**Product**
An electric crop-spraying quadcopter drone for farms and spraying contractors. It treats fields that are too wet, steep or tall for a tractor.

**Sales and volume**
- 20,000 a year, through farm-machinery dealers who also repair it.
- Factory cost under $4,500 without battery.
- Dealers change rotor drives and electronic units with hand tools.

**Work**
- 40 L of liquid, 40 kg payload.
- 50 kg ready to fly with battery; 90 kg at take-off.
- At least 10 L/min in total, with droplet size adjustable in flight.
- At least 6 minutes' hover at full mass.
- Structure good for 1.5 g at full mass.
- A controlled landing after one rotor drive fails.
- Senses ground and obstacles ahead and behind, in dust and at night.

**Size**
- No more than 3.5 m wide, ready to fly.
- No more than 0.9 m high, so that one person can fill it from the ground.
- Folds by hand, without tools, to fit a light truck bed of 2.0 x 1.4 m.

**Must fit**
- Our stock battery: 52.2 V, 30 Ah, 345 A at most, 12 kg, body 114 x 250 x 285 mm. It drops in from above onto a row of twelve upright blade contacts, and has an M4 thread at the back of its head.
- Common spray hose, 9 mm outside and 6 mm inside.

**Environment**
- Crop chemicals, dust, splashes and sun.
- No pump seal that can wear and leak chemical.
- The tank comes out for cleaning without cutting a hose.

**Maker**
A metal and plastics works with hand assembly. It has no carbon-fibre lay-up or winding, and its tools for hollow plastic goods open in two halves only.

The designer's answer:

**Lifting 90 kg within 3.5 m**

At 90 kg each arm lifts 90 x 9.81 / 4 = 221 N in a hover, and 330 N at 1.5 g. The first choice is one rotor an arm or two. Within 3.5 m a single rotor could be about 1.7 m across and would need roughly a fifth less power than a stacked pair of 1,372 mm. But if its motor stops, that corner has no lift, and the brief asks for a controlled landing. I take two coaxial rotors an arm, turning opposite ways. The rotor rows stand 1,437 mm apart, and the drone measures about 3.1 m across the tips.

Treating each pair as one disc of 1.48 m², the air is drawn down at √(221 / (2 x 1.225 x 1.48)) = 7.8 m/s. That is 1.7 kW of ideal power an arm. With half as much again for losses I count on 2.6 kW, or 1.3 kW a motor.

The motor is a bought stator and magnet ring, 100 x 33 mm and 48 rpm/V, so it gives 0.2 N m/A. At 40 A it makes 8 N m, which yields 1.3 kW from about 1,550 rpm upward; the drive runs to 2,400 rpm. No gearbox is needed if the blades hover at that speed or faster, which has to be worked out. If its partner fails, the other motor needs about 2.6 kW, within its 16 N m peak for seconds. Whether it stays cool enough for a whole landing has to be tested. Two 6805 bearings carry each shaft.

The blades are moulded in PPS-GF40. Carbon blades are outside this works and the cost aim, and nylon softens when wet. A thick nose keeps the blade's mass forward against flutter, which I estimate begins above 2,900 rpm. That has to be tested.

**Arms that fold and stay stiff**

A carbon tube would save about 0.2 kg an arm, but the maker can't wind it and buying it in works against the cost aim. I use drawn 7075-T6 tube, 50 x 1.5 mm. At the collar's mouth the bending is 330 N x 0.664 m = 219 N m, or 81 MPa. Through the two collar screw holes, if the collar carried nothing, it would be about 97 MPa, and some 290 MPa at the holes' edges. The alloy yields near 500 MPa. A 40 mm tube would bend twice as far.

Each arm turns on an 8 mm bolt in a cast fork. A screwed sleeve could lock the joint, but it takes many turns and collects grit. I choose an over-centre lever and link, which pull the arm's flange onto milled faces. An eccentric pin sets the pull, and a spring catch keeps the lever down.

At those faces 1.5 g gives 330 x 0.714 = 236 N m. Over cheeks 63 mm apart that is a couple of 3.7 kN, shared by the pivot and latch sides. I estimate 4.9 kN in the shut link, which puts 4.9 x 77 / 54 / 2 = 3.5 kN on each latch-side corner. The joint needs a load test.

The front hinges sit 115 mm lower than the rear ones, so folded arms pass one above the other into clips on the frame.

**A tank hung through the frame**

A tank on top of a flat frame would put the filler too high. I hang it through a rectangle of two 25 x 60 x 4 mm extruded side tubes and two die-cast end frames. The top of the cap then stands at 780 mm. The chest passes between tubes 300 mm apart, with 7 mm free on each side where its waist is drawn in.

The tank is blow-moulded HDPE, faceted so that both mould halves draw freely. Its wide head rests on three 50 kg load cells, which report what is left. The battery drops in behind it between two ribbed guides, and a catch screwed to its head hooks under a staple beside the contacts.

**Spray without a shaft seal**

Fixed nozzles tie droplet size to flow. I use two spinning-disc atomizers, whose speed sets the drops. Each hangs under a rear motor on a fixed 18 mm tube, which passes through a hollow shaft of 20 mm bore with 1 mm of air all round. Hose and wires run inside the tube, clear of the blades.

A sealed-shaft pump would eventually leak. Here a magnet ring turns each impeller through a plastic cup, leaving only a static O-ring. The pumps' wetted mouldings are PP-GF30, and one strainer protects both pumps. The atomizer housings stay wet with spray, where nylon would soften, so they are PP-GF30 too.

**Processes at this volume**

Four arms and eight motors make 80,000 or 160,000 of many pieces a year, which pays for dies. Frames, forks, roots, mounts, motor bases and bells are A380 castings with drafted walls, machined only where they seat, turn or take screws. Arm clips, battery guides and radar hangers are PA6-GF30. Covers are ASA for the sun. The skids are bent aluminium tube on rubber feet.

I buy the motor cores, bearings, pump and atomizer motors, valves, flow meter, load cells, cameras and control modules. Two rotating radars look ahead and behind, since cameras alone fail in dust and darkness.

**Wiring, assembly and repair**

The front arms' power runs inside the side tubes. Each arm has one power plug for 80 A and its cable enters through the hinge. The covers stop only splashes, so the circuit boards get a polyurethane coating on both faces, with contacts and solder holes masked. The battery socket's joints are brushed with it after soldering. The model doesn't list this coating yet. A rubber wall seals round the controllers' sockets, but the power board's XT90 sockets are open; sealed ones must be chosen before release.

The frame goes together first, then landing gear, electronics and arms, which are built aside. Tank, covers, blades and lances follow, and the battery comes last. A motor comes off with its half of the mount, and control units are held by screws and plugs. To free the tank, one lifts the battery out, unplugs one cable and undoes two union nuts by hand. The tank then rises 12 mm, moves back 34 mm as it climbs, and lifts out.

**Check against the brief**

- Ready mass, 50 kg: missed. My tally is about 52.6 kg, still to be weighed. Aluminium arms are part of the price. Carbon ones would give back only 4 x 0.2 = 0.8 kg. Before release the castings and side tubes must lose 2.6 kg, which may cost stiffness, or the buyer must accept 52.6 kg ready to fly and 37 kg of liquid. Which walls can be thinner and still hold 1.5 g has to be worked out; the model's castings and side tubes carry the extra 2.6 kg.
- Payload, 40 kg at a 90 kg take-off: missed for the same reason; about 37 kg stays within 90 kg. The tank holds more, so the flight module must be set, which the model doesn't show yet, to refuse take-off when the liquid on the load cells brings the drone over 90 kg, by my tally at 90 - 52.6 = 37.4 kg of liquid.
- Tank, 40 L: about 42 L to the brim by estimate; to be tested.
- Flow, 10 L/min: two pumps meant for 6 L/min each; to be tested. Droplet size is adjustable, but I expect coarser drops at full flow, about 240 µm.
- Hover, 6 minutes: not shown. 10.4 kW at the shafts is 199 A before motor and controller losses, so 80% of the battery lasts 7 minutes at best. Six minutes allow 24 Ah / 0.1 h = 240 A, so the drives must be 199 / 240 = 83% efficient; to be tested.
- 1.5 g structure: the arm tube holds by calculation, 290 MPa at its holes against a yield near 500; its fatigue, hinge and frame are to be tested. The battery's 345 A limits thrust to about 1.4 g at most.
- Landing after a drive failure: to be tested.
- Sensing in dust and at night: to be tested.
- Width, 3.5 m: met, about 3.1 m.
- Height, 0.9 m: met, 0.78 m with the arms spread and about 0.85 m folded.
- Folded, 2.0 x 1.4 m: met, about 1.7 x 1.15 m. The paired blades stand out sideways and set the 1.7 m.
- Folding by hand: no tools needed; I estimate 90 N at the lever, to be tested.
- Battery and hose: met. The guides stand 251 mm apart for the 250 mm pack, and 7.6 mm barbs grip the hose's 6 mm bore.
- No wearing pump seal: met, each cup has only a static O-ring.
- Crop chemicals, dust, splashes and sun: not yet met. The boards' coating must be listed and sealed power sockets chosen; then to be tested.
- Tank out without cutting a hose: met for the hoses, by two union nuts. Whether it clears the fitted covers has to be tried; if it catches, their openings must grow.
- Repair with hand tools: met for rotor drives and control units. At a lower rear drive the spray hose runs through the shaft, so one ear clamp is cut and replaced.
- Cost, $4,500: not costed; a priced parts list is due before release. Aluminium arm tubes, moulded blades and castings serve it.

design.py (build123d, millimetres) builds the pieces and their assembly, and ends with product, the parts list, where each made piece names the folder of its shop programs. Part 1 of 5:

FILE: design.py
"""Coaxial crop-spraying quadcopter with a 40 L tank: +x is forward, +y the aircraft's left, the skids stand on z = 0."""

import math
from collections import namedtuple
from functools import cache

from build123d import *


SIDES = (1, -1)
DRAFT = 1.5
STOCK = 0.5  # left on cast faces that are machined

# Airframe. Its own x runs along the side tubes, which slope down to the nose.
BODY_HEIGHT, BODY_PITCH = 560, 10
RAIL_W, RAIL_H, RAIL_WALL, RAIL_R, RAIL_Y = 25, 60, 4, 3, 162.5
RAIL_END = {1: 262, -1: -232}
RAIL_SLOT = (40, 30)  # cable way in the inner wall
LOOM_GROMMET_X, LOOM_GROMMET_BORE = {1: 200, -1: -170}, 14.2
RAIL_SCREW_X, RAIL_SCREW_Z, SPIGOT = 14, 16, 36
FRAME_FACE = {1: 324, -1: -290}
FRAME_WALL, FRAME_PAD, FRAME_RIB = 2.5, 8, 3.6
FRAME_BOTTOM = {1: -42, -1: -36}
FRAME_TOP = {1: 94, -1: 52}
FRAME_CORES = {1: [(-26, -2), (6, 27)], -1: [(-29, -11), (-4.5, 21)]}  # pockets under the forks
FRAME_VALLEY = 30  # seat of the battery socket
FRAME_WINDOW = {1: (108, -23, 50, 24), -1: (110, 31, 50, 26)}  # y, z, width, height of the cable ways

# Arms: hinge x, y, z; heading, droop, lean of the hinge and twist of the pod in degrees; the clip's distance from the hinge.
ArmSizes = namedtuple("ArmSizes", "x y z heading droop lean twist clip")
ARM = {1: ArmSizes(305, 199, 496, 57, 0, 9, 6, 168), -1: ArmSizes(-276, 199, 611, 126, 3, 6, -6, 155)}
ARMS = {1: (1, -1), 2: (1, 1), 3: (-1, 1), 4: (-1, -1)}  # number: front or rear, left or right
ARM_LENGTH, POD_LEAN = 756, 3
TUBE_D, TUBE_WALL, TUBE_START, TUBE_PAST = 50, 1.5, 47, 70
TUBE_PORT, TUBE_PORT_X = 24, -6  # cable ports inside the pod

# Hinge and latch: x along the arm, y toward the side to which it folds.
PIVOT, PIVOT_D = (0, 16), 8
FORK_BACK, FORK_BASE, FORK_END, FORK_GAP, FORK_HALF = -36, -27.8, 42, 28, 35
FORK_SCREWS = [(y, z) for y in (-20, 3) for z in (-17, 17)]
FORK_DOWELS, FORK_DOWEL, FORK_LEAD = [(-8.5, -17), (-8.5, 17)], (4, 10), 1
DOWEL_PLAY = 0.1  # in the fork: more than the two holes' distance scatters
LEG_SCREWS, LEG_TOE_SCREW = [(-31, 2), (-31, 14)], (14, -24)
SHIM_T, SHIM_PLAY = 1, 0.05  # the play a side lets the arm slide in; the pivot bolt then draws the cheeks onto the shims
COLLAR_D, COLLAR_END, COLLAR_SCREW_X = 57, 92, 74
LEVER_AT, LATCH_ANGLE, LATCH_REACH, LINK_EYE = (34, -52), 20, 28, (-14, -2.5)  # the shut lever lies 10 degrees past centre
LEVER_PIN_D, LINK_PIN_D, LINK_T, LEVER_HALF, GRIP_HALF = 6, 8, 10, 12, 10
CAM_D, CAM_THROW, CAM_JOURNAL, CAM_THREAD = 8, 0.8, 10, 6  # the eccentric latch pin is turned until the lever shuts with 90 N: 6 kN in the link
CAM_FLATS, CAM_HEAD, CAM_TIP, EAR_HALF = 13, 4, -25, 14
GRIP_PINS, TONGUE_END, TONGUE_BACK = [(112, -34.5), (124, -34.5)], 130, -40
CATCH_T, CATCH_BARB, CATCH_HALF, CATCH_FOOT, CATCH_PEG, CATCH_OPEN = 1.5, 1.2, 3.8, 2, (116, 4), 8
DETECTOR_X, MAGNET_SEAT = 157, 6.1
GROMMET_X, GROMMET_Y, GROMMET_T, GROMMET_BORE = 70, -4, 8, {1: 13.8, -1: 17.5}
GROMMET_D = TUBE_D - 2 * TUBE_WALL + 0.8
LEVER_OPEN, LEVER_FREE, LINK_SWING = 75, 60, 32

# Pod: z is the rotor axis.
MOUNT_TOP, MOUNT_FLOOR, MOUNT_END, MOUNT_GAP, MOUNT_EAR = 48, 4, 68, 0.5, 9
MOUNT_BOLTS = [(x, y) for x in (-60, 60) for y in (-31.5, 31.5)]
MOUNT_ARCH = [(-25, -8), (25, -8), (17, 32, 8), (-17, 32, 8)]  # for the cables
MOUNT_PEG_X, MOUNT_PEG_D = 52, 6
GUARD_HALF, GUARD_BAND, GUARD_RIM, GUARD_BORE = 74, 30, 62, 57
GUARD_SCREW, GUSSET_T = (-50, 43), 5
SPACER_D, SPACER_FLANGE, GUARD_SPACER, FOOT_SPACER = 6, 12, 11, 3
GUARD_PLAN = [(94, 0), (86, 35), (52, 60), (0, 67), (-48, 66), (-76, 52), (-81, 0)]

# Motor, 100 x 33 stator, 48 rpm/V: z = 0 is its foot.
STATOR_D, STATOR_BORE, STATOR_Z, STATOR_H, STATOR_SLOTS = 100, 72, 21, 33, 36
RING_D, RING_SEAT, AIR_GAP, POLES = 111, 107, 0.5, 40
BEARING_BORE, BEARING_D, BEARING_W, BEARING_Z = 25, 37, 7, (5, 45)  # 6805
BEARING_SEAT, BEARING_WAY = BEARING_D - 0.015, BEARING_D + 0.03  # the upper bearing is pressed in (M6), the lower one slides in and is bonded
JOURNAL_D, BELL_SEAT = BEARING_BORE - 0.015, BEARING_BORE + 0.01  # the shaft slides through both (g6) and is pressed into the bell
OUTER_SPACER, INNER_SPACER, SPACER_L = (BEARING_D - 0.2, 33), (28, BEARING_BORE + 0.2), BEARING_Z[1] - BEARING_Z[0] - BEARING_W
SHAFT_BORE, SHAFT_COLLAR, SHAFT_START = 20, 28.5, 1
CIRCLIP_GROOVE, CIRCLIP_T, CIRCLIP_BACK, CIRCLIP_LUG = 23.9, 1.2, 3, 4.4  # DIN 471
MOTOR_LEADS = (43.5, -110, 4)  # radius, angle and height
MOTOR_SCREW_R = 28
HUB_Z, BELL_Z, HUB_TOP, BOSS_TOP = 58, 61, 77, 80
FAN_D, FAN_VANES = 137, 24
BLADE_PIVOT, BLADE_ROOT_T, BLADE_BOLT_D, WASHER_D, WASHER_T, CLAMP_T = 45, 10, 8, 26, 1, 5
BLADE_Z = BOSS_TOP + WASHER_T + BLADE_ROOT_T / 2
BLADE_SLEEVE_D, BLADE_SPRING = 14, 1  # the bolt clamps a steel sleeve, and a spring washer sets the blade's drag
CLAMP_Z = BOSS_TOP + 2 * WASHER_T + BLADE_ROOT_T + BLADE_SPRING
BLADE_SLEEVE = (BLADE_SLEEVE_D, BLADE_BOLT_D + 0.1, CLAMP_Z - BOSS_TOP)
ROTOR_D, BLADE_FOLD = 1372, 106
# Blade sections: distance from the pivot, chord, pitch angle, thickness.
BLADE_ROWS = [(18, 29, 0, 6), (40, 35, 6, 6), (70, 49, 14, 6), (115, 67, 18, 6), (180, 77, 16.5, 6), (260, 74, 13.5, 6),
              (380, 61, 10.5, 6), (500, 47, 8.5, 5), (590, 36, 7, 3.6), (ROTOR_D / 2 - BLADE_PIVOT, 29, 6.5, 2.4)]
# Share of the thickness along the chord: the thick nose keeps the mass near the lift, and flutter above 2900 rpm; the drive ends at 2400.
BLADE_FOIL = {1: 0, 0.8: 0.17, 0.55: 0.58, 0.3: 0.97, 0.12: 0.97, 0.03: 0.64}
BLADE_POSE = {1: ((-105, 104), (-61, 92)), 2: ((-113, 62), (-130, 48)), 3: ((-125, 55), (-84, 69)), 4: ((-145, 27), (-116, 75))}
BLADE_STOW = {1: (205, 235), -1: (160, 120)}  # headings from a left arm at which upper and lower blades lie for folding

# Speed controller: x along the arm, z out from the tube's axis.
ESC_X, ESC_L, ESC_W, ESC_SEAT, ESC_TOP, ESC_FIN_TOP = -128, 116, 62, 30, 54, 61
ESC_FINS, ESC_FIN_PITCH, ESC_FIN_X = 12, 5.5, -8
ESC_EARS, ESC_EAR_Y, ESC_EAR_TOP = (-46, 34), 35.5, 38
ESC_BOARD, ESC_BOARD_Z, ESC_ROOF = (108, 55), 38.4, 45
ESC_BOARD_SCREWS = [(-47, -22.5), (-47, 22.5), (20, -23), (20, 23)]
ESC_SOCKETS = {"feed": (-17.5, 18, 9), "motor": (15.5, 22, 9), "signal": (-2, 7, 7)}  # y, width and height of the sealed sockets
ESC_WELL, ESC_WELL_Z = (-31, 39.5, -26.5, 26.5), 27.4  # room in the bracket for the capacitors
ESC_GASKET_T, ESC_GASKET_SET, ESC_GASKET_W, ESC_SEAL_T, ESC_SEAL_BITE = 1.5, 1.2, 4, 4, 0.3
BOARD_T, THERMAL_PAD = 1.6, (36, 44, 4)  # the soft pad is squeezed onto the transistors

# Spray lance, in the pod's coordinates.
LANCE_TUBE_D, LANCE_TUBE_BORE, LANCE_TUBE_END, LANCE_SCREW_R = 18, 14, -204, 14
LANCE_TOP, LANCE_STEP, LANCE_FOOT, LANCE_HALF = -178, -240, -336, 20
LANCE_SIDE = [(21, LANCE_TOP), (-19, LANCE_TOP), (-34, -192), (-108, -292), (-108, LANCE_FOOT), (-64, LANCE_FOOT), (-60, -308), (-19, LANCE_STEP), (21, LANCE_STEP)]
LANCE_SCREWS = [(15, -187), (15, -213), (-22, -193), (-34.5, -248), (-64.5, -297), (-91.5, -286)]
ATOMIZER_X, ATOMIZER_Z, ATOMIZER_MOTOR_D, SHROUD_D, DISC_D = -86, -345, 32, 76, 68
ATOMIZER_SCREW_Y, ATOMIZER_INLET, SPOUT_X, DISC_Z, DISC_PEG_R = 10, (27, -19), 15, -44, 24
HOSE_D, HOSE_CLIP_R, HOSE_CLIP_TAB = 9, 5.7, 12
BARB_D, BARB_STEM, BARB_L, BARB_BORE = 7.6, 6.4, 12, 5  # for hose of 6 mm bore
UNION_D, UNION_PITCH, UNION_THREAD, UNION_FLATS = 12, 1.25, (-4, 4.5), 17  # hand nuts on the flow meter's outlets
NIPPLE_D, NIPPLE_THREAD, NIPPLE_HEX, NIPPLE_BOSS = 8, 6, 3, 12

# Landing gear, left side: the corners between the two legs' tops.
SKID_D, SKID_WALL, SKID_BEND, SKID_Z, SKID_Y = 22, 1.5, 55, 18, 224
SKID_CORNERS = [(359, 222, 140), (322, SKID_Y, SKID_Z), (211, SKID_Y, SKID_Z), (111, 216, 98), (-198, 216, 98), (-301, SKID_Y, SKID_Z), (-418, SKID_Y, SKID_Z), (-431, 213, 140)]
LEG_TOP = {1: (-14, -14), -1: (-19.5, -23)}  # under the fork
LEG_START, LEG_BOLT, LEG_SOCKET = 16, 46, 60
FOOT_X = (262, -346)
BAR_D, BAR_WALL, BAR_EYE, BAR_TIP = 16, 1.5, 25, 8
BAR_Z = {1: 277, -1: 238}
CLIP_CENTRE, CLIP_R, CLIP_W, CLIP_SCREWS, CLIP_FOOT, CLIP_PAD = (66, 56), 27.3, 24, (-14, 2), 5.6, (8, 20, 3)
CLIP_MOUTH = Pos(*CLIP_CENTRE) * Rot(0, 0, 3)  # the arm comes in from a little above

# Tank: each facet is a point and its outward normal, mirrored to the other side.
TANK_WALL, TANK_R, TANK_BLEND, TANK_SEAT, TANK_CROWN = 2.4, 14, 2, 46, 2
KEEL_R = 10  # leaves the floor flat under all four bosses
TANK_BURIED = 580  # above this height keel and chest meet only inside the head
TANK_TOP, TANK_FLOOR, TANK_SIDE, TANK_WIDE = 742, 250, 146, 204
TANK_BOTTOM, TANK_SLOPE = ((0, 0, TANK_FLOOR), (0, 1, -30)), ((66, 0, TANK_FLOOR), (17, 1, -26))
TANK_HEAD = [((0, 0, TANK_TOP), (0, 1, 30)), ((-101, 0, 650), (-30, 1, 0)), ((0, TANK_WIDE, 650), (0, 1, 0)), ((266, 0, 600), (30, 1, 0)), ((166, 0, TANK_TOP), (20, 1, 22)),
             ((-78, TANK_WIDE, 650), (-4, 3, 0)), ((98, TANK_WIDE, 690), (11, 20, 0)), ((80, TANK_WIDE, 738), (12, 9, 15)), ((0, TANK_WIDE, 632), (-2, 12, -11))]
TANK_KEEL = [((0, 0, 640), (5, 0, 30)), ((-68, 0, 500), (-30, 1, 0)), ((0, 141, 500), (0, 40, -1)), ((176, 0, 450), (30, 1, 0)), TANK_BOTTOM, TANK_SLOPE,
             ((24, 134, 258), (16, 9, -26)), ((-44, 141, 500), (-10, 9, 0)), ((-6, 135, 270), (-20, 18, -9))]
TANK_CHEST = [((0, 0, 632), (5, 0, 30)), ((-56, 0, 500), (-30, 1, -6)), ((0, TANK_SIDE, 500), (0, 1, 0)), ((257, 0, 400), (27, 1, 5)), ((240, 0, 334), (8, 3, -28)),
              ((30, TANK_SIDE, 328), (4, 16, -17)), ((30, TANK_SIDE, 328), (-14, 24, -5)), ((188, TANK_SIDE, 450), (1, 1, 0)), ((188, TANK_SIDE, 372), (12, 9, -9))]
TANK_FIELDS = [[(0, 490), (44, 352), (72, 358), (72, 478)], [(86, 474), (86, 362), (136, 373), (160, 460)]]  # sunk between the ribs of the chest's side
TANK_FIELD_DEPTH, TANK_RAMP = 2.5, 66
TANK_WAIST, TANK_WAIST_DEPTH = (0, 168, -32, 34), 3  # stiffens the chest along each side tube and lets it bulge freely
FILLER_X, FILLER_D, FILLER_TOP, CAP_D = 82, 120, 764, 140
RIDGE_PITCH, RIDGE_START, RIDGE_H, RIDGE_ROOT, RIDGE_FLANK, CAP_LUGS = 6, 753, 2, 2.6, 20, 6  # the filler's thread
GAUGE_AT, GAUGE_THREAD, GAUGE_CUP, GAUGE_FLOOR, GAUGE_H = (36, -18), 24, (32, 7), 1, 13
VENT_D, VENT_SEAT, VENT_TOP = 5, 6.5, 12
SUMP_X, SUMP_Z, OUTLET_D, OUTLET_Z, OUTLET_BORE = -26, 208, 44, 234, 20
SUMP_GASKET, SUMP_GASKET_SET = (OUTLET_D, OUTLET_BORE + 1, 4), 3.1
SUMP_TOP, SUMP_FLANGE, SUMP_SCREW, TANK_BOSS_D = 33, (60, 99, 4), (23, 42), 14
SENSOR_PAD, SENSOR_HOLE_D, SENSOR_HALF = (16, 16, 2), 10, 9
SEAT_T, SEAT_DEPTH, SEAT_PLAY, SEAT_SIDE, SEAT_FRONT = 3, 8, 0.7, (-14, 50, -13, 13), (-9, 11.2, -45, 45)
SENSOR_X, SENSOR_HOLE_X, SENSOR_SCREWS, SENSOR_BUTTON, LEDGE_DRAFT = -112, -134, (0, 14), 56, 0.7
LEDGE_HALF, LEDGE_T, LEDGE_RIB_Y, LEDGE_RIB_BACK = 17, 7.5, 12.5, {-1: 19, 1: 40}  # the ribs reach under the sensor's heel, and above stand back from its lead

# Pumps
VOLUTE_Z, PUMP_FACE, CUP_FLANGE, PUMP_MOTOR_Z, VOLUTE_R = 55, 70, 3, 108, 23
PUMP_SCREW, PUMP_MOTOR_SCREW, PUMP_OUTLET = 24.5, 12.5, (-32, 57.5, 14)
CHEEK_Z, CHEEK_T = 112, 2.5
FILTER_D, FILTER_MOUTH, FILTER_THREAD = 26, -62, -58.5
FILTER_GASKET_T, FILTER_GASKET_SET = 3, 2.5
STRAINER_D, STRAINER_L, STRAINER_SEAT, SNOUT_END = 15, 67, -10, -16
EYE_Z, EYE_R, EYE_TOP, THRUST_T, MAGNET_Z, MAGNET = 51, 15.6, 57, 1, 70.5, (21.4, 11, 16)
IMPELLER_Z, IMPELLER_END, IMPELLER_HUB_R, VANE_GAP = 67.5, 88, 12, 0.7
BUSH_D, BUSH_L, BUSH_PRESS, BUSH_PLAY = 8, 30.5, 0.06, 0.1
PLATE_X, PLATE_SCREW_Y, SHEET_T = -46, 30, 2
METER_Z, SPRAY_MODULE_Z, UNIT_SCREW_Y = 100, 160, 30

# Battery, 14 cells, 30 Ah, and its guides.
BATTERY_X, BATTERY_Z, BATTERY = -161, 420, (114, 250, 285)
GUIDE_W, GUIDE_H, GUIDE_SCREWS = 56, 205, (150, 186)
SOCKET_X, SOCKET_SCREW_Y, CONTACTS, CONTACT_PITCH = -276, 41, 12, 5
SOCKET_BLOCK, SOCKET_PIN_Y, SOCKET_PIN_D = (25, 73), 33, 4
SOCKET_SEAL = (33, 84, 2)

# Covers: each half is built up in tiers. A tier has a plan (left half) at one height, the lean of each side, facets that close it, and an edge radius.
Tier = namedtuple("Tier", "plan z leans facets r")
COVER_WALL, COVER_BLEND, COVER_SHUT, COVER_BRINK, COVER_ROOT = 2.2, 3, 4, 3.5, 1.5
SEAM, COVER_FLOOR, TAIL_LEDGE = {1: -12, -1: 22}, {1: -74, -1: -92}, -76
NOSE_PLAN = [(150, 0), (150, 180), (340, 176), (462, 138), (496, 108), (501, 0)]
VISOR_PLAN = [(392, 0), (392, 94), (496, 92), (511, 70), (511, 0)]
HOOD_PLAN = [(384, 0), (384, 171), (444, 169), (468, 122), (468, 0)]
CHIN_PLAN = [(292, 0), (292, 128), (400, 136), (440, 118), (474, 66), (474, 0)]
TAIL_PLAN = [(-256, 0), (-256, 150), (-290, 178), (-386, 175), (-418, 148), (-421, 0)]
LEDGE_PLAN = [(-262, 0), (-262, 118), (-350, 118), (-350, 0)]
COVER_TIERS = {
    (1, 1): [Tier(NOSE_PLAN, SEAM[1], (3, 5, 6, 7, 7), [((0, 0, 100), (0, 0, 1)), ((424, 0, 100), (9, 0, 20)), ((340, 110, 100), (2, 7, 11))], 14),
             Tier(VISOR_PLAN, SEAM[1], (3, 19, 15, 4), [((0, 0, 108), (0, 0, 1)), ((478, 0, 108), (7, 0, 4))], 10),
             Tier(HOOD_PLAN, SEAM[1], (3, 4, 6, 3), [((0, 0, 50), (0, 0, 1)), ((410, 167, 30), (1, 7, 8))], 10)],
    (1, -1): [Tier(NOSE_PLAN, SEAM[1], (3, 5, 8, 6, 5), [((500, 0, -61), (-1, 0, -8)), ((350, 0, -12), (-12, 0, -1))], 14),
              Tier(CHIN_PLAN, COVER_FLOOR[1], (12, 10, 10, 14, 14), [((0, 0, COVER_FLOOR[1]), (0, 0, -1))], 10),
              Tier(VISOR_PLAN, SEAM[1], (3, 4, 4, 4), [((500, 0, -52), (-1, 0, -8))], 10),
              Tier(HOOD_PLAN, SEAM[1], (3, 10, 10, 3), [((0, 0, -30), (0, 0, -1))], 10)],
    (-1, 1): [Tier(TAIL_PLAN, SEAM[-1], (3, 3, 4, 8, 5), [((-300, 0, 81), (-1, 0, 12)), ((-396, 0, 72), (-1, 0, 1)), ((-380, 150, 74), (-3, 7, 8))], 20)],
    (-1, -1): [Tier(TAIL_PLAN, SEAM[-1], (3, 3, 4, 5, 4), [((0, 0, COVER_FLOOR[-1]), (0, 0, -1)), ((-417, 0, -36), (-9, 0, -4)), ((-340, 173, -24), (-0.2, 9, -7)),
                                                          ((-400, 160, -30), (-6, 6, -6)), ((-314, 0, -92), (12, 0, -1)), ((-310, 140, -36), (10, 10, -1))], 20),
               Tier(LEDGE_PLAN, TAIL_LEDGE, (6, 16, 6), [((0, 0, TAIL_LEDGE), (0, 0, -1))], 12)]}
TROUGH, TROUGH_HALF, TROUGH_FLANK, TROUGH_R = [(-200, 82), (-405, 56, 30), (-441, -8), (-520, -8), (-520, 160), (-200, 160)], 66, 22, 8  # down the tail's roof, seen from the side
TAIL_PANELS = [*((-372, -332, s * y, s * (y + 45), COVER_FLOOR[-1]) for s in SIDES for y in (5, 59)), (-298, -278, -98, 98, TAIL_LEDGE)]
PANEL_DEPTH, PANEL_RAMP, TAIL_FOOT_D = 4, 40, 18
VENT_SLOT, VENT_X, VENT_PITCH, VENTS = (64, 3), 378, 9, 12
CAMERA_WAY, LENS_WAY = (54, 56), 22
COVER_POST, POST_DRAFT = {1: (470, 102, 60), -1: (-392, 84, 54)}, {1: 0.8, -1: 0.6}
TIE_BAR_DROP, TIE_BAR_FACE, TIE_BAR_Y, POST_D = {1: 46, -1: 62}, 10, 13, 14  # all posts are as thick where their tie bars sit
COVER_TOP_SCREW = {1: (286, 70, 100), -1: (-274, 60, 62)}
COVER_LOW_SCREW = {1: (306, 64), -1: (-274, 70)}
GNSS_AT, LIGHT_AT, AERIAL_AT = (-312, 148, 83), (428, 96), (388, 115)

# Radars, boards and modules.
RADAR_AT, RADAR_D, RADAR_BASE_H, RADAR_SCREW = (380, 0, 606), 118, 22, 22
RADAR_H = {1: 140, -1: 130}
HANGER_DROP, HANGER_T, HANGER_HUB = 77, 3, 14
SCANNER_SCREW_Y = 36
TRAY_Z = {1: 34, -1: -30}
TRAY_POST, TRAY_LUG = 7, 4
HUB_BOARD, HUB_LUGS, HUB_POSTS = (226, 64), [(123, -30), (123, 30)], [(108, 0), (42, 27), (42, -27)]
POWER_BOARD = [(124, 0), (126, 18), (104, 43), (72, 47), (52, 60), (46, 80), (38, 84)]
POWER_T, SOCKET_TAIL, TAIL_HOLE = 2.4, (17, 71, 7), 7.4
POWER_SOCKETS = (17, -17, -51, 51)  # for arms 1 to 4
POWER_SLOT, POWER_LUGS, POWER_POSTS = (49, 28, 8), [(135, 5), (59, 72)], [(119, 5), (66, 41), (34, 5)]
DECK_T, DECK_Z, DECK_W, DECK_END, DECK_SCREWS = 5, -47, 150, 494, [(y, z) for y in (-62, 62) for z in (-12, -33)]
SHELF_W, SHELF_END, SHELF_SCREWS = 76, 36, [(-24, 81), (24, 81)]
# Units on the deck: x and y of the middle, and the screws' offset from it
DECK_UNITS = {"Flight module": (422, -36, (41, 0)), "Radio module": (428, 44, (34, 0)), "Stereo camera": (482, 0, (0, 66))}
# Sockets and cable outlets of the units, and where the front arms plug into their extension leads
MODULE_PORTS = {"Flight module": [(-36, 24, 14, (-1, 0, 0)), (-36, -24, 14, (-1, 0, 0)), (-29, 4, 24, (0, 0, 1)), (24, 26, 24, (0, 0, 1)), (26, -4, 24, (0, 0, 1)), (-36, 11, 16, (-1, 0, 0))],
                "Radio module": [(-29, 14, 8, (-1, 0, 0)), (-29, -12, 8, (-1, 0, 0)), (20, -8, 14, (0, 0, 1))], "Stereo camera": [(0, -8, 26, (0, 0, 1))]}
PORT_D, PORT_H, INLINE_AT = 10, 3.5, {1: (410, 4), -1: (426, 4)}
COMPASS, COMPASS_Z, COMPASS_SEAT = (30, 14, 12), 280, 17  # on the left rear leg, 300 mm from the nearest power lead
CAMERA_X, CAMERA_SCREW_X, CAMERA_DROP = 452, 15, 43
STEREO, STEREO_Y = (22, 118, 26), 44


# ---------------------------------------------------------------- places

BODY = Pos(0, 0, BODY_HEIGHT) * Rot(0, BODY_PITCH, 0)
FLIP = Rot(180, 0, 0)
SUMP = Pos(SUMP_X, 0, SUMP_Z)
ALONG_Y = Plane((0, 0, 0), (1, 0, 0), (0, -1, 0))  # sketches in x and z; heights run toward -y


def point(frame, *at):
    return (frame * Pos(*at)).position


def way(frame, *along):
    return point(frame, *along) - frame.position


def facing(at, normal, x=None):
    return Location(Plane(origin=at, x_dir=x, z_dir=normal))


def polar(r, degrees):
    return r * math.cos(math.radians(degrees)), r * math.sin(math.radians(degrees))


def slope(degrees):
    return math.tan(math.radians(degrees))


def arm_frame(end, side):
    a = ARM[end]
    return Pos(a.x, side * a.y, a.z) * Rot(0, 0, side * a.heading) * Rot(0, a.droop, 0)


def hinge_frame(end, side):
    """The same hinge serves all four arms, turned over on two of them: its z points up where end * side is 1."""
    return arm_frame(end, side) * Rot(-side * ARM[end].lean + (0 if end * side > 0 else 180), 0, 0)


def tube_frame(end, side):
    return arm_frame(end, side) * Rot(side * ARM[end].twist, 0, 0)


def folded(end, side, angle):
    return hinge_frame(end, side) * Pos(*PIVOT) * Rot(0, 0, angle) * Pos(*PIVOT).inverse()


@cache
def fold_angle(end):
    """The arm folds until its tube lies in the middle of the clip."""
    seat = RAIL_Y + RAIL_W / 2 + CLIP_CENTRE[0]
    return min((k / 10 for k in range(1100, 1300)), key=lambda a: abs(point(folded(end, 1, a), ARM[end].clip, 0, 0).Y - seat))


def clip_frame(end, side):
    arm = folded(end, side, fold_angle(end))
    centre, along = point(arm, ARM[end].clip, 0, 0), way(arm, 1, 0, 0)
    return facing((centre.X, side * (RAIL_Y + RAIL_W / 2), centre.Z), (side * along.X, 0, side * along.Z), (0, side, 0)) * Pos(0, -CLIP_CENTRE[1], 0)


def hose_clip_frame(side):
    return BODY * facing((-196, side * (RAIL_Y + RAIL_W / 2), -22), (-3 * side, 0, 2 * side), (0, side, 0))


def tie_bar_frame(end, side):
    """On a cover's post: x points to the cable."""
    x, y, z = COVER_POST[end]
    return BODY * Pos(x, side * y, z - TIE_BAR_DROP[end]) * Rot(0, 0, 90 + 90 * end)


def skid_corners(side):
    front, rear = (point(hinge_frame(end, side), *LEG_TOP[end], -end * side * FORK_HALF) for end in SIDES)
    return [front, *(Vector(x, side * y, z) for x, y, z in SKID_CORNERS), rear]


def leg_frame(end, side):
    """z points down the leg from the fork's underside, x outward."""
    top, knee = skid_corners(side)[::end][:2]
    down, out = (knee - top).normalized(), Vector(0, side, 0)
    return facing(top, down, out - down * out.dot(down))


def face_frame(end):
    """On the outer face of an end frame, in the airframe's coordinates: y up, z out of the face."""
    return facing((FRAME_FACE[end], 0, 0), (end, 0, 0), (0, end, 0))


def radar_frame(end):
    return Pos(*RADAR_AT) if end > 0 else facing(bar_frame(-1).position + Vector(0, RADAR_H[-1] / 2, -HANGER_DROP), (0, -1, 0), (1, 0, 0))


def tee_frame(end, side):
    """On a leg where the cross bar meets it: z down the leg, x toward the other leg."""
    leg = leg_frame(end, side)
    return leg * Pos(0, 0, (BAR_Z[end] - leg.position.Z) / way(leg, 0, 0, 1).Z) * Rot(0, 0, 180)


def bar_frame(end):
    """In the middle of a cross bar: z along it, x along the bolts at its ends."""
    tee = tee_frame(end, 1)
    eye = point(tee, BAR_EYE, 0, 0)
    return facing((eye.X, 0, eye.Z), (0, 1, 0), way(tee, 0, 1, 0))


def frame_skin(end, x, top):
    """Height of an end frame's drafted top or bottom at x."""
    rise = abs(x - RAIL_END[end]) * slope(1)
    return FRAME_TOP[end] - rise if top else FRAME_BOTTOM[end] + rise


LATCH = Pos(*LEVER_AT) * Rot(0, 0, LATCH_ANGLE)
LEAN = Rot(0, -POD_LEAN, 0)
COMPASS_FRAME = leg_frame(-1, 1) * facing((0, 0, COMPASS_Z), (-1, 0, 0), (0, 0, 1))
MOTOR_SCREWS = [polar(MOTOR_SCREW_R, 45 + 90 * k) for k in range(4)]
LANCE_TUBE_SCREWS = [polar(LANCE_SCREW_R, 120 * k) for k in range(3)]
RADAR_SCREWS = [(a * RADAR_SCREW, b * RADAR_SCREW) for a in SIDES for b in SIDES]
PUMP_SCREWS = [(a * PUMP_SCREW, b * PUMP_SCREW) for a in SIDES for b in SIDES]
FRONT_SENSOR = Pos(RAIL_END[1] + 36, 0, RAIL_H / 2 - RAIL_Y * slope(TANK_CROWN) + SENSOR_BUTTON * slope(LEDGE_DRAFT)) * Rot(0, -LEDGE_DRAFT, 180)


# ---------------------------------------------------------------- features

PITCH = {3: 0.5, 4: 0.7, 5: 0.8, 6: 1, 8: 1.25, 18: 1, 24: 1.5, 26: 1.5}
Bore = namedtuple("Bore", "at along d depth kind", defaults=["drill"])  # kind: drill, ream or tap


def rect(w, h, x=0, y=0):
    return [(x - w / 2, y - h / 2), (x + w / 2, y - h / 2), (x + w / 2, y + h / 2), (x - w / 2, y + h / 2)]


def span(x0, x1, y0, y1):
    return [(x0, y0), (x1, y0), (x1, y1), (x0, y1)]


def both_sides(half):
    return half + [(-p[0], *p[1:]) for p in reversed(half)]


def outline(corners, r=0, inset=0, z=0):
    """A closed sketch through corners (x, y) or (x, y, radius), moved inward by inset."""
    points = [Vector(c[0], c[1], z) for c in corners]
    hand = math.copysign(1, sum(a.cross(b).Z for a, b in zip(points, points[1:] + points[:1])))
    runs = []
    for k, p in enumerate(points):
        a, b = (p - points[k - 1]).normalized(), (points[(k + 1) % len(points)] - p).normalized()
        turn = math.atan2(a.cross(b).Z, a.dot(b))
        p = p + Vector(0, 0, hand).cross(a + b).normalized() * (inset / math.cos(turn / 2))
        radius = corners[k][2] if len(corners[k]) > 2 else r
        if radius:
            radius = max(radius - inset * hand * math.copysign(1, turn), 0.3)
            back = radius * abs(math.tan(turn / 2))
            runs.append((p - a * back, p + (b - a).normalized() * (radius / math.cos(turn / 2) - radius), p + b * back))
        else:
            runs.append((p,))
    edges = []
    for run, after in zip(runs, runs[1:] + runs[:1]):
        edges += [Edge.make_three_point_arc(*run)] if len(run) > 1 else []
        edges.append(Edge.make_line(run[-1], after[0]))
    return Wire(edges)


def prism(corners, z0, z1, draft=0, r=0, inset=0, at=Plane.XY, end_r=0):
    """The sketch extruded from z0 to z1, narrowing by the draft; end_r rounds its edges at z1."""
    first = outline(corners, r, inset, z0)
    if draft:
        solid = Solid.make_loft([first, outline(corners, r, inset + abs(z1 - z0) * slope(draft), z1)], ruled=True)
    else:
        solid = Solid.extrude(Face(first), (0, 0, z1 - z0))
    return at * (solid.fillet(end_r, solid.edges().group_by(Axis.Z)[-(z1 > z0)]) if end_r else solid)


def spun(profile, at=Plane.XY):
    """The profile of (radius, z) or (radius, z, fillet) revolved about z."""
    return at * Solid.revolve(Plane.XZ * Face(outline(profile)), 360, Axis.Z)


def peg(d, z0, z1, draft=0, x=0, y=0, at=Plane.XY):
    return at * (Pos(x, y) * spun([(0, z0), (d / 2, z0), (d / 2 - abs(z1 - z0) * slope(draft), z1), (0, z1)]))


def pad(corners, z0, z1, draft=DRAFT, **more):
    add(prism(corners, z0, z1, draft, **more))


def pad_both(corners, half, draft=DRAFT, **more):
    """Drafted both ways from a parting at z = 0."""
    add([prism(corners, 0, s * half, draft, **more) for s in SIDES])


def pocket(corners, z0, z1, draft=DRAFT, **more):
    add(prism(corners, z0, z1, draft, **more), mode=Mode.SUBTRACT)


def turned(profile, at=Plane.XY, mode=Mode.ADD):
    add(spun(profile, at), mode=mode)


def bosses(spots, d, z0, z1, draft=DRAFT, at=Plane.XY):
    add([peg(d, z0, z1, draft, x, y, at) for x, y in spots])


def wells(spots, d, z0, z1, draft=0, at=Plane.XY):
    add([peg(d, z0, z1, draft, x, y, at) for x, y in spots], mode=Mode.SUBTRACT)


def drill(holes):
    """Holes with the drill's point; a tapped hole is drilled two pitches deeper than its thread."""
    cutters = []
    for h in holes:
        r = h.d / 2
        core, deep = ((h.d - PITCH[h.d]) / 2, h.depth + 2 * PITCH[h.d]) if h.kind == "tap" else (r, h.depth)
        steps = [(r, h.depth), (core, h.depth)] if h.kind == "tap" else []
        cutters.append(spun([(0, 0), (r, 0), *steps, (core, deep), (0, deep + 0.6 * core)], Plane(h.at, z_dir=h.along)))
    add(cutters, mode=Mode.SUBTRACT)


def facetted(facets, r, wall=0):
    """The convex body inside the facets, less a wall, with all edges rounded."""
    core = Solid.make_box(3000, 3000, 3000, Plane((-1500, -1500, -1500)))
    for at, normal in facets:
        for s in SIDES if normal[1] else (1,):
            n = Vector(normal[0], s * normal[1], normal[2]).normalized()
            core = core.split(Plane(Vector(at[0], s * at[1], at[2]) - n * r, z_dir=n), Keep.BOTTOM)
    return core.offset_3d([], r - wall)


CENTRE = [(0, 0)]
DOWN, UP = (0, 0, -1), (0, 0, 1)


# ---------------------------------------------------------------- airframe

def side_tube_holes(side):
    own = (BODY * Pos(0, side * RAIL_Y, 0)).inverse()
    inward, outward, through = (0, -side, 0), (0, side, 0), RAIL_WALL + 2
    return [*(Bore((RAIL_END[end] - end * RAIL_SCREW_X, side * RAIL_W / 2, s * RAIL_SCREW_Z), inward, 6.6, through) for end in SIDES for s in SIDES),
            *(Bore(point(own * clip_frame(end, side), 0, y, 0), inward, 4, through, "tap") for end in SIDES for y in CLIP_SCREWS),
            *(Bore(point(own, BATTERY_X, side * (RAIL_Y - RAIL_W / 2), BATTERY_Z + z), outward, 4, through, "tap") for z in GUIDE_SCREWS),
            *(Bore((SENSOR_X + x, 0, RAIL_H / 2), DOWN, 4, through, "tap") for x in SENSOR_SCREWS), Bore((SENSOR_HOLE_X, 0, RAIL_H / 2), DOWN, SENSOR_HOLE_D, through),
            Bore(point(own * hose_clip_frame(side), 0, -HOSE_CLIP_TAB, 0), inward, 4, through, "tap")]


def make_side_tube(side):
    length, height = RAIL_SLOT
    with BuildPart() as tube:
        pad(rect(RAIL_W, RAIL_H), RAIL_END[-1], RAIL_END[1], 0, r=RAIL_R, at=Plane.YZ)
        pocket(rect(RAIL_W, RAIL_H), RAIL_END[-1], RAIL_END[1], 0, r=RAIL_R, inset=RAIL_WALL, at=Plane.YZ)
        for end in SIDES:
            pocket(rect(2 * length, height, RAIL_END[end]), 0, side * RAIL_W, 0, r=8, at=ALONG_Y)
        drill(side_tube_holes(side))
    return tube.part


def loom_grommet_plan():
    w, low, r = RAIL_W / 2 - RAIL_WALL, RAIL_WALL - RAIL_H / 2, LOOM_GROMMET_BORE / 2
    return both_sides([(w, low, 1), (w, 10.5, 1), (2, 10.5), (2, r), (r, r, 4.2), (r, -r, r - 0.1)])


def make_loom_grommet():
    """A slit rubber block that holds the loom in a side tube"""
    with BuildPart() as grommet:
        pad(loom_grommet_plan(), 0, GROMMET_T, 0)
    return grommet.part


def tray_lugs(end):
    return [(s * y, TRAY_Z[end] + z) for y, z in (HUB_LUGS if end > 0 else POWER_LUGS) for s in SIDES]


def face_screws(end):
    return tray_lugs(end) + (DECK_SCREWS + SHELF_SCREWS if end > 0 else [])


def end_frame_holes(end):
    holes = [Bore((FRAME_FACE[end], y, z), (-end, 0, 0), 4, 10, "tap") for y, z in face_screws(end)]
    for side in SIDES:
        hinge = BODY.inverse() * hinge_frame(end, side)
        holes += [Bore(point(hinge, FORK_BACK, y, z), way(hinge, -1, 0, 0), 6, 12, "tap") for y, z in FORK_SCREWS]
        holes += [Bore(point(hinge, FORK_BACK, y, z), way(hinge, -1, 0, 0), FORK_DOWEL[0] - 0.02, 6, "ream") for y, z in FORK_DOWELS]
        holes += [Bore((RAIL_END[end] - end * RAIL_SCREW_X, side * (RAIL_Y + RAIL_W / 2 - RAIL_WALL), s * RAIL_SCREW_Z), (0, -side, 0), 6, 10, "tap") for s in SIDES]
        for (x, y, *_), top in ((COVER_TOP_SCREW[end], True), (COVER_LOW_SCREW[end], False)):
            holes.append(Bore((x, side * y, FRAME_TOP[end] if top else FRAME_BOTTOM[end]), DOWN if top else UP, 4, 9, "tap"))
        if end < 0:
            holes.append(Bore((SOCKET_X, side * SOCKET_SCREW_Y, FRAME_VALLEY + 1), DOWN, 4, 10, "tap"))
    for x in SENSOR_SCREWS if end > 0 else ():
        at = point(FRONT_SENSOR, x, 0, 0)
        holes += [Bore((at.X, 0, FRAME_TOP[1]), DOWN, 11, 5), Bore(at, DOWN, 4, 9, "tap")]  # driver hole and thread of the front load sensor
    return holes


def frame_room(end, share=1):
    """An end frame's outer shape, less that share of its walls."""
    low, top = FRAME_BOTTOM[end], FRAME_TOP[end]
    half = [(183, low), (183, 33), (130, 74), (84, top)] if end > 0 else [(181, low), (181, 39), (142, top), (50, top, 4), (48, FRAME_VALLEY + 0.5, 2)]
    room = prism(both_sides(half), RAIL_END[end], FRAME_FACE[end] - end * share * FRAME_WALL, 1, 6, share * FRAME_WALL, Plane.YZ)
    for side in SIDES:
        hinge = BODY.inverse() * hinge_frame(end, side)
        room = room.split(Plane(point(hinge, FORK_BACK - share * FRAME_PAD, 0, 0), z_dir=way(hinge, 1, 0, 0)), Keep.BOTTOM)
    return room


def frame_cores(end, more=0):
    return [prism(span(s * 170, s * 178, z0, z1), FRAME_FACE[end], RAIL_END[end] + end * (11 - more), 1.5, 3, -more, Plane.YZ) for z0, z1 in FRAME_CORES[end] for s in SIDES]


def make_end_frame(end, raw=False):
    """A ribbed tub, open toward the tank, with a slanted pad for each fork and a spigot for each side tube."""
    near, face, low, top = RAIL_END[end], FRAME_FACE[end], FRAME_BOTTOM[end], FRAME_TOP[end]
    floor = face - end * FRAME_WALL
    with BuildPart() as frame:
        add(frame_room(end, 0))
        inner, outer, z = RAIL_Y - RAIL_W / 2 + RAIL_WALL + 0.1, RAIL_Y + RAIL_W / 2 - RAIL_WALL, RAIL_H / 2 - RAIL_WALL - 0.05
        channel = [(inner, z), (outer, z), (outer, -z), (inner, -z), (inner, 3 - z), (outer - 6.5, 3 - z), (outer - 6.5, -11), (outer - 3, -9), (outer - 3, 9), (outer - 6.5, 11), (outer - 6.5, z - 3), (inner, z - 3)]
        roots = [prism([(s * y, h) for y, h in channel], near, face, -1, 1, at=Plane.YZ) for s in SIDES]
        ribs = [prism(rect(FRAME_RIB, 300, s * 79), floor, near + end * 26, 1, at=Plane.YZ) for s in SIDES]
        if end > 0:  # two ribs lead the tank's weight from the sensor's ledge into the top and bottom walls
            seat = point(FRONT_SENSOR, FRONT_SENSOR.position.X - floor, 0, 0).Z
            ribs += [prism(rect(FRAME_RIB, 100, s * LEDGE_RIB_Y, seat - LEDGE_T / 2 + half * 50), floor, near + back, 1, at=Plane.YZ)
                     for half, back in LEDGE_RIB_BACK.items() for s in SIDES]
        beads = [(COVER_TOP_SCREW[end][1], top), (COVER_LOW_SCREW[end][1], low)] + [(SOCKET_SCREW_Y, FRAME_VALLEY)] * (end < 0)  # behind the tapped holes
        ribs += [prism(rect(7, 11, s * y, h), near, face, -1, 2.5, at=Plane.YZ) for y, h in beads for s in SIDES]
        add(frame_room(end).cut(*roots, *ribs), mode=Mode.SUBTRACT)
        for s in SIDES:
            pad([(s * y, h) for y, h in channel], near, near - end * SPIGOT, 0.6, r=1, at=Plane.YZ)
        bosses(face_screws(end), 10, floor, floor - end * 5, 3, Plane.YZ)
        add(frame_cores(end), mode=Mode.SUBTRACT)
        y, z, w, h = FRAME_WINDOW[end]
        for window in [rect(w, h, s * y, z) for s in SIDES] + [rect(48, 60, s * 46, 32) if end > 0 else rect(60, 40, s * 38, -5) for s in SIDES]:
            pocket(window, floor, face, 3, r=8, at=Plane.YZ)
        if end > 0:
            pad(span(-LEDGE_HALF, LEDGE_HALF, seat - LEDGE_T, seat), floor, near, LEDGE_DRAFT, r=1.5, at=Plane.YZ)  # ledge of the load sensor
        if not raw:
            drill(end_frame_holes(end))
    return frame.part


FORK_PLAN = [(FORK_BACK - 2, -32), (6, -37, 20), (27, -61, 7), (FORK_END + 1, -61, 8), (FORK_END + 1, 30, 19), (-14, 30, 12), (FORK_BACK - 2, 21)]
FORK_HOLES = [Bore((*PIVOT, FORK_HALF + 2), DOWN, PIVOT_D, 2 * FORK_HALF + 4, "ream"), Bore((*LEVER_AT, FORK_HALF), DOWN, LEVER_PIN_D + 0.1, 9),
              Bore((*LEVER_AT, -FORK_HALF), UP, LEVER_PIN_D + 0.1, 9), *(Bore((FORK_BACK, y, z), (1, 0, 0), 6.6, 12) for y, z in FORK_SCREWS),
              *(Bore((x, y, s * FORK_HALF), (0, 0, -s), 5, 10, "tap") for x, y in (*LEG_SCREWS, LEG_TOE_SCREW) for s in SIDES),
              *(Bore((FORK_BACK, y, z), (1, 0, 0), FORK_DOWEL[0] + DOWEL_PLAY, 10, "ream") for y, z in FORK_DOWELS)]


def fork_cores():
    """The gap as cast, and the way of the spray hose."""
    return [prism(rect(160, 2 * (FORK_GAP - 0.3)), FORK_END + 2, FORK_BASE, 0.7, at=Plane.YZ), prism(span(-4, 50, -9, 9), FORK_BASE, FORK_BACK, 3, 6, at=Plane.YZ)]


def make_fork(raw=False):
    with BuildPart() as fork:
        pad_both(FORK_PLAN, FORK_HALF, 1)
        pocket(span(-60, FORK_BACK, -70, 70), -50, 50, 0)
        add(fork_cores(), mode=Mode.SUBTRACT)
        if not raw:
            pocket(rect(160, 2 * FORK_GAP), FORK_END + 2, FORK_BASE, 0, at=Plane.YZ)
            pocket(span(FORK_END, 60, -70, 70), -50, 50, 0)
            pocket(rect(160, 2 * (FORK_GAP + FORK_LEAD)), FORK_END, FORK_END - 2 * FORK_LEAD, 45, at=Plane.YZ)
        for s in SIDES:
            for panel in ([(12, 24), (36, 22), (36, -2), (13, 8)], [(10, 3), (36, -8), (36, -34), (22, -34)], [(-3, 3), (4, 2), (12, -21), (-3, -24)]):
                pocket(panel, s * FORK_HALF, s * (FORK_HALF - 2), 10, r=2.5)
        if not raw:
            drill(FORK_HOLES)
    return fork.part


ROOT_HALF = FORK_GAP - SHIM_T - SHIM_PLAY
ROOT_PLAN = [(-10, 26, 9), (-10, 2, 10), (14, -29, 10), (FORK_END + 2, -29), (FORK_END + 2, 26)]
FLANGE_EDGE, FLANGE_COVE = -38, 2  # the latch presses this edge of the flange onto the fork; the cove lies in the cheeks' lead-in
FLANGE_WEB = [(24, -28), (FORK_END - 3, FLANGE_EDGE, 5), (FORK_END + 2, FLANGE_EDGE), (FORK_END + 2, -28)]  # ties each corner of that edge to the root's side
FLANGE_RIB_Y, FLANGE_RIB_END = (-32.5, -29), 64  # props each corner on an ear
SHIM_PLAN = [(-10, 26, 9), (-10, 2, 10), (14, -28, 10), (FORK_END - 2, -28, 4), (FORK_END - 2, 26, 4)]
CAM_AXIS = LATCH * Pos(LATCH_REACH + CAM_THROW, 0) * Rot(0, 0, -90)
CAM_AT = tuple(CAM_AXIS.position)[:2]
LINK_SLOT = LINK_T / 2 + 0.3
ROOT_BORE = TUBE_D + 0.1
ROOT_HOLES = [Bore((*PIVOT, ROOT_HALF), DOWN, PIVOT_D, 2 * ROOT_HALF + 2, "ream"), *(Bore((COLLAR_SCREW_X, 0, s * 31), (0, 0, -s), 5, 9, "tap") for s in SIDES),
              *(Bore((*CAM_AT, s * EAR_HALF), (0, 0, -s), d + 0.1, EAR_HALF - 3, "ream") for s, d in zip(SIDES, (CAM_JOURNAL, CAM_THREAD)))]


def root_cores():
    """The cable way behind the flange and through it, the room between the webs, and the pockets in the wall on the folding side"""
    return ([prism(span(-23.5, 7, -22, 22), -11, FORK_END, 1, 4, at=Plane.YZ), prism(span(-45, -10, -21.9, 21.9), -11, 24, 1, at=Plane.YZ),
             prism(span(-45, -27, -21.9, 21.9), -11, FORK_END + 1, 1, at=Plane.YZ, end_r=FLANGE_COVE)],
            prism(span(-20, 5, -15, 15), TUBE_START + 1, FORK_END - 1, 3, 11, at=Plane.YZ),
            [prism(span(9.5, FORK_END - 0.5, s * 1.5, s * 22), -27, -11.5, 2, 3, at=ALONG_Y) for s in SIDES])


def link_way(far=60):
    return prism(span(FORK_END - 2, COLLAR_END - 2, -LINK_SLOT, LINK_SLOT), 29.5, far, -1, at=ALONG_Y)

def make_arm_root(raw=False):
    """Its milled flange shuts on the ends of the fork's cheeks; two ears carry the latch pin."""
    ways, window, pockets = root_cores()
    x, y = CAM_AT
    with BuildPart() as root:
        pad_both(ROOT_PLAN, ROOT_HALF + FLANGE_COVE, 1)
        pad_both(FLANGE_WEB, ROOT_HALF + FLANGE_COVE, 0.6)
        pad_both([(FORK_END - STOCK, FLANGE_EDGE), (TUBE_START + 2, FLANGE_EDGE, 2), (TUBE_START + 2, -12), (TUBE_START + 1, -6), (TUBE_START + 1, 31), (FORK_END - STOCK, 31)], FORK_HALF, 0.6)
        for s in SIDES:
            pocket([(-20, s * ROOT_HALF), (FORK_END, s * ROOT_HALF, FLANGE_COVE), (FORK_END, s * 50), (-20, s * 50)], -50, 50, 0, inset=raw * STOCK, at=ALONG_Y)
            slant = prism([(TUBE_START, 0), (FLANGE_RIB_END, s * (EAR_HALF - 1)), (TUBE_START, s * FORK_HALF)], 0, 50, at=ALONG_Y)
            add(prism(span(FORK_END, FLANGE_RIB_END, *FLANGE_RIB_Y), s * (EAR_HALF - 1), s * FORK_HALF, 1) & slant)
        bosses(CENTRE, COLLAR_D + 1, TUBE_START, COLLAR_END, 1, Plane.YZ)
        pad_both([(TUBE_START, -22), (TUBE_START, -39), (x - 4, y - 11, 8.5), (x + 8.5, y - 6.5, 8.5), (x + 14, -22)], EAR_HALF)
        add([*ways, window, *pockets, link_way()], mode=Mode.SUBTRACT)
        for s in SIDES:
            bosses([(COLLAR_SCREW_X, 0)], 13, s * 24, s * 31, 5)
        if raw:
            wells(CENTRE, ROOT_BORE - 0.6, COLLAR_END, TUBE_START, 0.7, Plane.YZ)
            for s in SIDES:
                wells([PIVOT], PIVOT_D - 1, s * (ROOT_HALF + STOCK), 0, 1)
        else:
            wells(CENTRE, ROOT_BORE, COLLAR_END, TUBE_START, 0, Plane.YZ)
            wells(CENTRE, ROOT_BORE + 1, COLLAR_END, COLLAR_END - 1, 45, Plane.YZ)
            drill(ROOT_HOLES)
    return root.part


def make_hinge_shim():
    with BuildPart() as shim:
        pad(SHIM_PLAN, 0, SHIM_T, 0)
        wells([PIVOT], PIVOT_D + 0.3, 0, SHIM_T)
    return shim.part


HOOK_PLAY = 0.2  # round the latch pin as it is put in, with its cam toward the lever; turning the pin takes it up and stretches the link
LINK_BACK, LINK_BOW, LINK_CUP, LINK_WRAP = -14.5, 14.5, CAM_D / 2 + HOOK_PLAY, 20  # the hook cups the pin to 20 degrees past its crown


def hook_x(y):
    """The hook's inner face, which leans over the pin."""
    return LATCH_REACH + LINK_CUP / math.cos(math.radians(LINK_WRAP)) - y * slope(LINK_WRAP)


LINK_PLAN = [(-22.5, -11, 8), (-4.5, -11, 5), (-4.5, 3.6, 4.4), (5.4, 3.6, 5.5), (10, LINK_BACK, 8), (42, LINK_BACK, 11), (42, 5, 7), (hook_x(5), 5, 1.5),
             (hook_x(-LINK_CUP), -LINK_CUP, LINK_CUP), (20.5, -LINK_CUP, 4), (13, LINK_BOW, 11), (-12, LINK_BOW, 12), (-22.5, 1, 9)]
LINK_HOLES = [Bore((*LINK_EYE, LINK_T), DOWN, LINK_PIN_D + 0.2, LINK_T + 2)]  # with room for what hardening moves


def make_latch_link(raw=False):
    with BuildPart() as link:
        pad(LINK_PLAN, 0, LINK_T, 0)
        if not raw:
            drill(LINK_HOLES)
    return link.part


def make_latch_pin():
    """z is the axis of its two journals; the cam between them lies toward -y."""
    with BuildPart() as pin:
        pad(hexagon(CAM_FLATS), EAR_HALF, EAR_HALF + CAM_HEAD, 0)
        bosses(CENTRE, CAM_JOURNAL, LINK_SLOT, EAR_HALF, 0)
        bosses([(0, -CAM_THROW)], CAM_D, -LINK_SLOT, LINK_SLOT, 0)
        turned([(0, CAM_TIP), (CAM_THREAD / 2 - 0.6, CAM_TIP), (CAM_THREAD / 2, CAM_TIP + 0.6), (CAM_THREAD / 2, -LINK_SLOT), (0, -LINK_SLOT)])
    return pin.part


LEVER_BACK, LEVER_WIDE = LINK_BACK - 4.5, FORK_GAP - 0.3
LEVER_PLAN = [(-23, LEVER_BACK, 13), (44, LEVER_BACK, 40), (71, -14), (73.5, -1.5), (52, 3, 6), (43, 3, 2), (37.5, -10, 5), (16, -10, 3), (8, 7, 6), (-23, 7, 9)]
LEVER_TONGUE = [(100, TONGUE_BACK), (TONGUE_END, TONGUE_BACK), (TONGUE_END - 11 * slope(LATCH_ANGLE), TONGUE_BACK + 11, 1), (100, -30.5)]  # along the arm
LEVER_HOLES = [Bore((0, 0, FORK_GAP), DOWN, LEVER_PIN_D + 0.1, 2 * FORK_GAP), Bore((*LINK_EYE, LEVER_HALF), DOWN, LINK_PIN_D - 0.02, 2 * LEVER_HALF + 2, "ream"),
               *(Bore(point(LATCH.inverse(), x, y, 4), DOWN, 3.98, 10, "ream") for x, y in GRIP_PINS)]


def lever_cores(far=12):
    """The slot in which the link lies against the lever's back, and a channel in each wing."""
    wings = [[(-4.5, s * LEVER_HALF), (12, s * LEVER_HALF), (46, s * 9.6, 1), (46, s * 13.6, 1), (18, s * (LEVER_WIDE - 7)), (-4.5, s * (LEVER_WIDE - 7))] for s in SIDES]
    slot = prism(span(-30, 44, -LINK_SLOT, LINK_SLOT), -LEVER_BACK, -far, -0.7, at=ALONG_Y) - prism(span(-9, 50, LEVER_BACK, LINK_BACK - 0.9), -LINK_T, LINK_T)
    return [slot, prism(span(47.5, 68, -7.5, 7.5), 11, -far, -1.5, 2, at=ALONG_Y), *(prism(wing, -LINK_BACK, -far, -1.5, 2, at=ALONG_Y) for wing in wings)]


def make_latch_lever(raw=False):
    """As wide as the fork's gap at its pivot, and tapering to the grip."""
    with BuildPart() as lever:
        pad_both(LEVER_PLAN, LEVER_WIDE, 0.7)
        for s in SIDES:
            pocket([(-30, s * LEVER_HALF), (-8.5, s * LEVER_HALF, 1), (-8, s * 30), (-30, s * 30)], -30, 30, 0, at=ALONG_Y)
            pocket([(10, s * (LEVER_WIDE + 1)), (66, s * (GRIP_HALF + 1), 30), (80, s * (GRIP_HALF + 1)), (80, s * (LEVER_WIDE + 1))], -30, 30, 0, at=ALONG_Y)
        pad_both(LEVER_TONGUE, 4, at=LATCH.inverse())
        add(lever_cores(), mode=Mode.SUBTRACT)
        if not raw:
            drill(LEVER_HOLES)
    return lever.part


GRIP_SLOT = TONGUE_END + 7


def make_lever_grip():
    """Drawn along the arm; its pad lies on the tube and stops the lever."""
    heel = GRIP_SLOT + 3
    with BuildPart() as grip:
        pad_both([(106.5, -41, 2), (132, -42, 20), (170, -40, 20), (188, -48.5, 1.5), (188, -42, 1.5), (172, -31.5, 10), (heel + 1, -31.5, 1), (heel, -TUBE_D / 2, 1), (106.5, -TUBE_D / 2 - 1, 2)], GRIP_HALF)
        pocket(rect(40, 8.6, -33), 100, GRIP_SLOT, 0.5, at=Plane.YZ)
        wells(GRIP_PINS, 4, -GRIP_HALF, GRIP_HALF)
        for s in SIDES:
            pocket([(heel, -39.2), (171, -38.4), (184, -44.6), (185, -42), (171, -34), (DETECTOR_X + 5, -34), (DETECTOR_X + 5, -36.4), (DETECTOR_X - 5, -36.4), (DETECTOR_X - 5, -34), (heel, -34)],
                   s * GRIP_HALF, s * 1.5, 1, r=0.6)
        wells([(DETECTOR_X, 0)], MAGNET_SEAT, 31, 34.5, at=ALONG_Y)
    return grip.part


CATCH_X, CATCH_ROOT = TONGUE_END + 0.3, -TUBE_D / 2 - CATCH_FOOT


def make_safety_catch():
    """Stands on the tube inside the grip and snaps over the lever's tip; a thumb pushes it aside"""
    back, ledge = CATCH_X + CATCH_T, TONGUE_BACK - 0.4
    with BuildPart() as catch:
        pad_both([(108, -TUBE_D / 2), (back + 3, -TUBE_D / 2), (back + 3, CATCH_ROOT), (back, CATCH_ROOT, 0.8), (back, ledge - 4.5, 0.5), (CATCH_X + 0.3, ledge - 4.5, 0.5), (TONGUE_END - CATCH_BARB, ledge - 0.6),
                  (TONGUE_END - CATCH_BARB, ledge), (CATCH_X, ledge), (CATCH_X, CATCH_ROOT, 0.8), (108, CATCH_ROOT)], CATCH_HALF, 0.6)
        bosses([(CATCH_PEG[0], 0)], CATCH_PEG[1] - 0.1, TUBE_D / 2 + 1, TUBE_D / 2 - TUBE_WALL, 0, ALONG_Y)
    return catch.part


def make_arm_clip(raw=False):
    x, y = CLIP_CENTRE
    r, jaw = CLIP_R, 32
    with BuildPart() as clip:
        pad_both([(0, -22), (CLIP_FOOT, -22), (CLIP_FOOT, 9, 3), (40, y - jaw, 20), (x + 16, y - jaw, 1), (x + 13, y + jaw + 0.5, 1), (50.5, y + jaw, jaw), (0, 26, 6)], CLIP_W / 2, 1)
        for s in SIDES:
            pocket([(-r, -r, r - 0.1), (11, -r), (20, -r - 6), (20, r + 6), (11, r), (-r, r, r - 0.1)], 0, s * CLIP_W / 2, -1, at=CLIP_MOUTH)
            for cell in ([(3, 11), (36, 24.6), (3, 25.6)], [(5, 27.4), (38, 27), (57, 26.5), (57, 28.4), (45, 35), (38, 43)], [(4, 28.2), (37, 45.4), (35.5, 56), (39, 71)]):
                pocket(cell, s * CLIP_W / 2, s * 1.5, 1, r=0.9, end_r=0.7)
        if not raw:
            drill(CLIP_HOLES)
    return clip.part


CLIP_HOLES = [Bore((CLIP_FOOT, y, 0), (-1, 0, 0), 4.5, CLIP_FOOT + 1) for y in CLIP_SCREWS]
GUIDE_T = RAIL_Y - RAIL_W / 2 - BATTERY[1] / 2 - 0.5


def make_battery_guide():
    """y is up from the battery's foot; z = 0 faces the battery, the ribbed back lies on the side tube."""
    with BuildPart() as guide:
        pad(span(-GUIDE_W / 2, GUIDE_W / 2, -6, GUIDE_H), 0, -GUIDE_T, 1, r=4)
        add([prism(rect(15.5, 18.8, x, 6 + 20.8 * k), -GUIDE_T, -2.5, 1, 2, end_r=1.3) for x in (-17.5, 0, 17.5) for k in range(10)], mode=Mode.SUBTRACT)
        spots = [(0, y) for y in GUIDE_SCREWS]
        bosses(spots, 17, -1, -GUIDE_T, 1)
        wells(spots, 11, 0, 4 - GUIDE_T, 1)
        wells(spots, 4.5, 0, -GUIDE_T)
        pad(span(-25, 25, -4.5, 0), 0, 16, 0.6, r=1)  # ledge under the battery
        for s in SIDES:
            pad(rect(3.5, GUIDE_H - 20, s * 18, GUIDE_H / 2), 0, 5, 2, r=1)  # rails
    return guide.part


# ---------------------------------------------------------------- landing gear

def skid_path(side):
    corners = skid_corners(side)
    return [point(leg_frame(1, side), 0, 0, LEG_START), *corners[1:-1], point(leg_frame(-1, side), 0, 0, LEG_START)]


def skid_holes(side):
    legs = [leg_frame(end, side) for end in SIDES]
    return [*(Bore(point(leg, SKID_D / 2, 0, LEG_BOLT), way(leg, -1, 0, 0), 5.3, SKID_D + 1) for leg in legs),
            *(Bore(point(tee, 0, SKID_D / 2, 0), way(tee, 0, -1, 0), 4.3, SKID_D + 1) for tee in (tee_frame(end, side) for end in SIDES)),
            *(Bore((x, side * SKID_Y, SKID_Z + SKID_D / 2), DOWN, 4.3, SKID_D + 1) for x in FOOT_X),
            *[Bore(point(COMPASS_FRAME, 0, 0, SKID_D / 2), way(COMPASS_FRAME, *DOWN), 4.3, SKID_D + 1)] * (side > 0)]
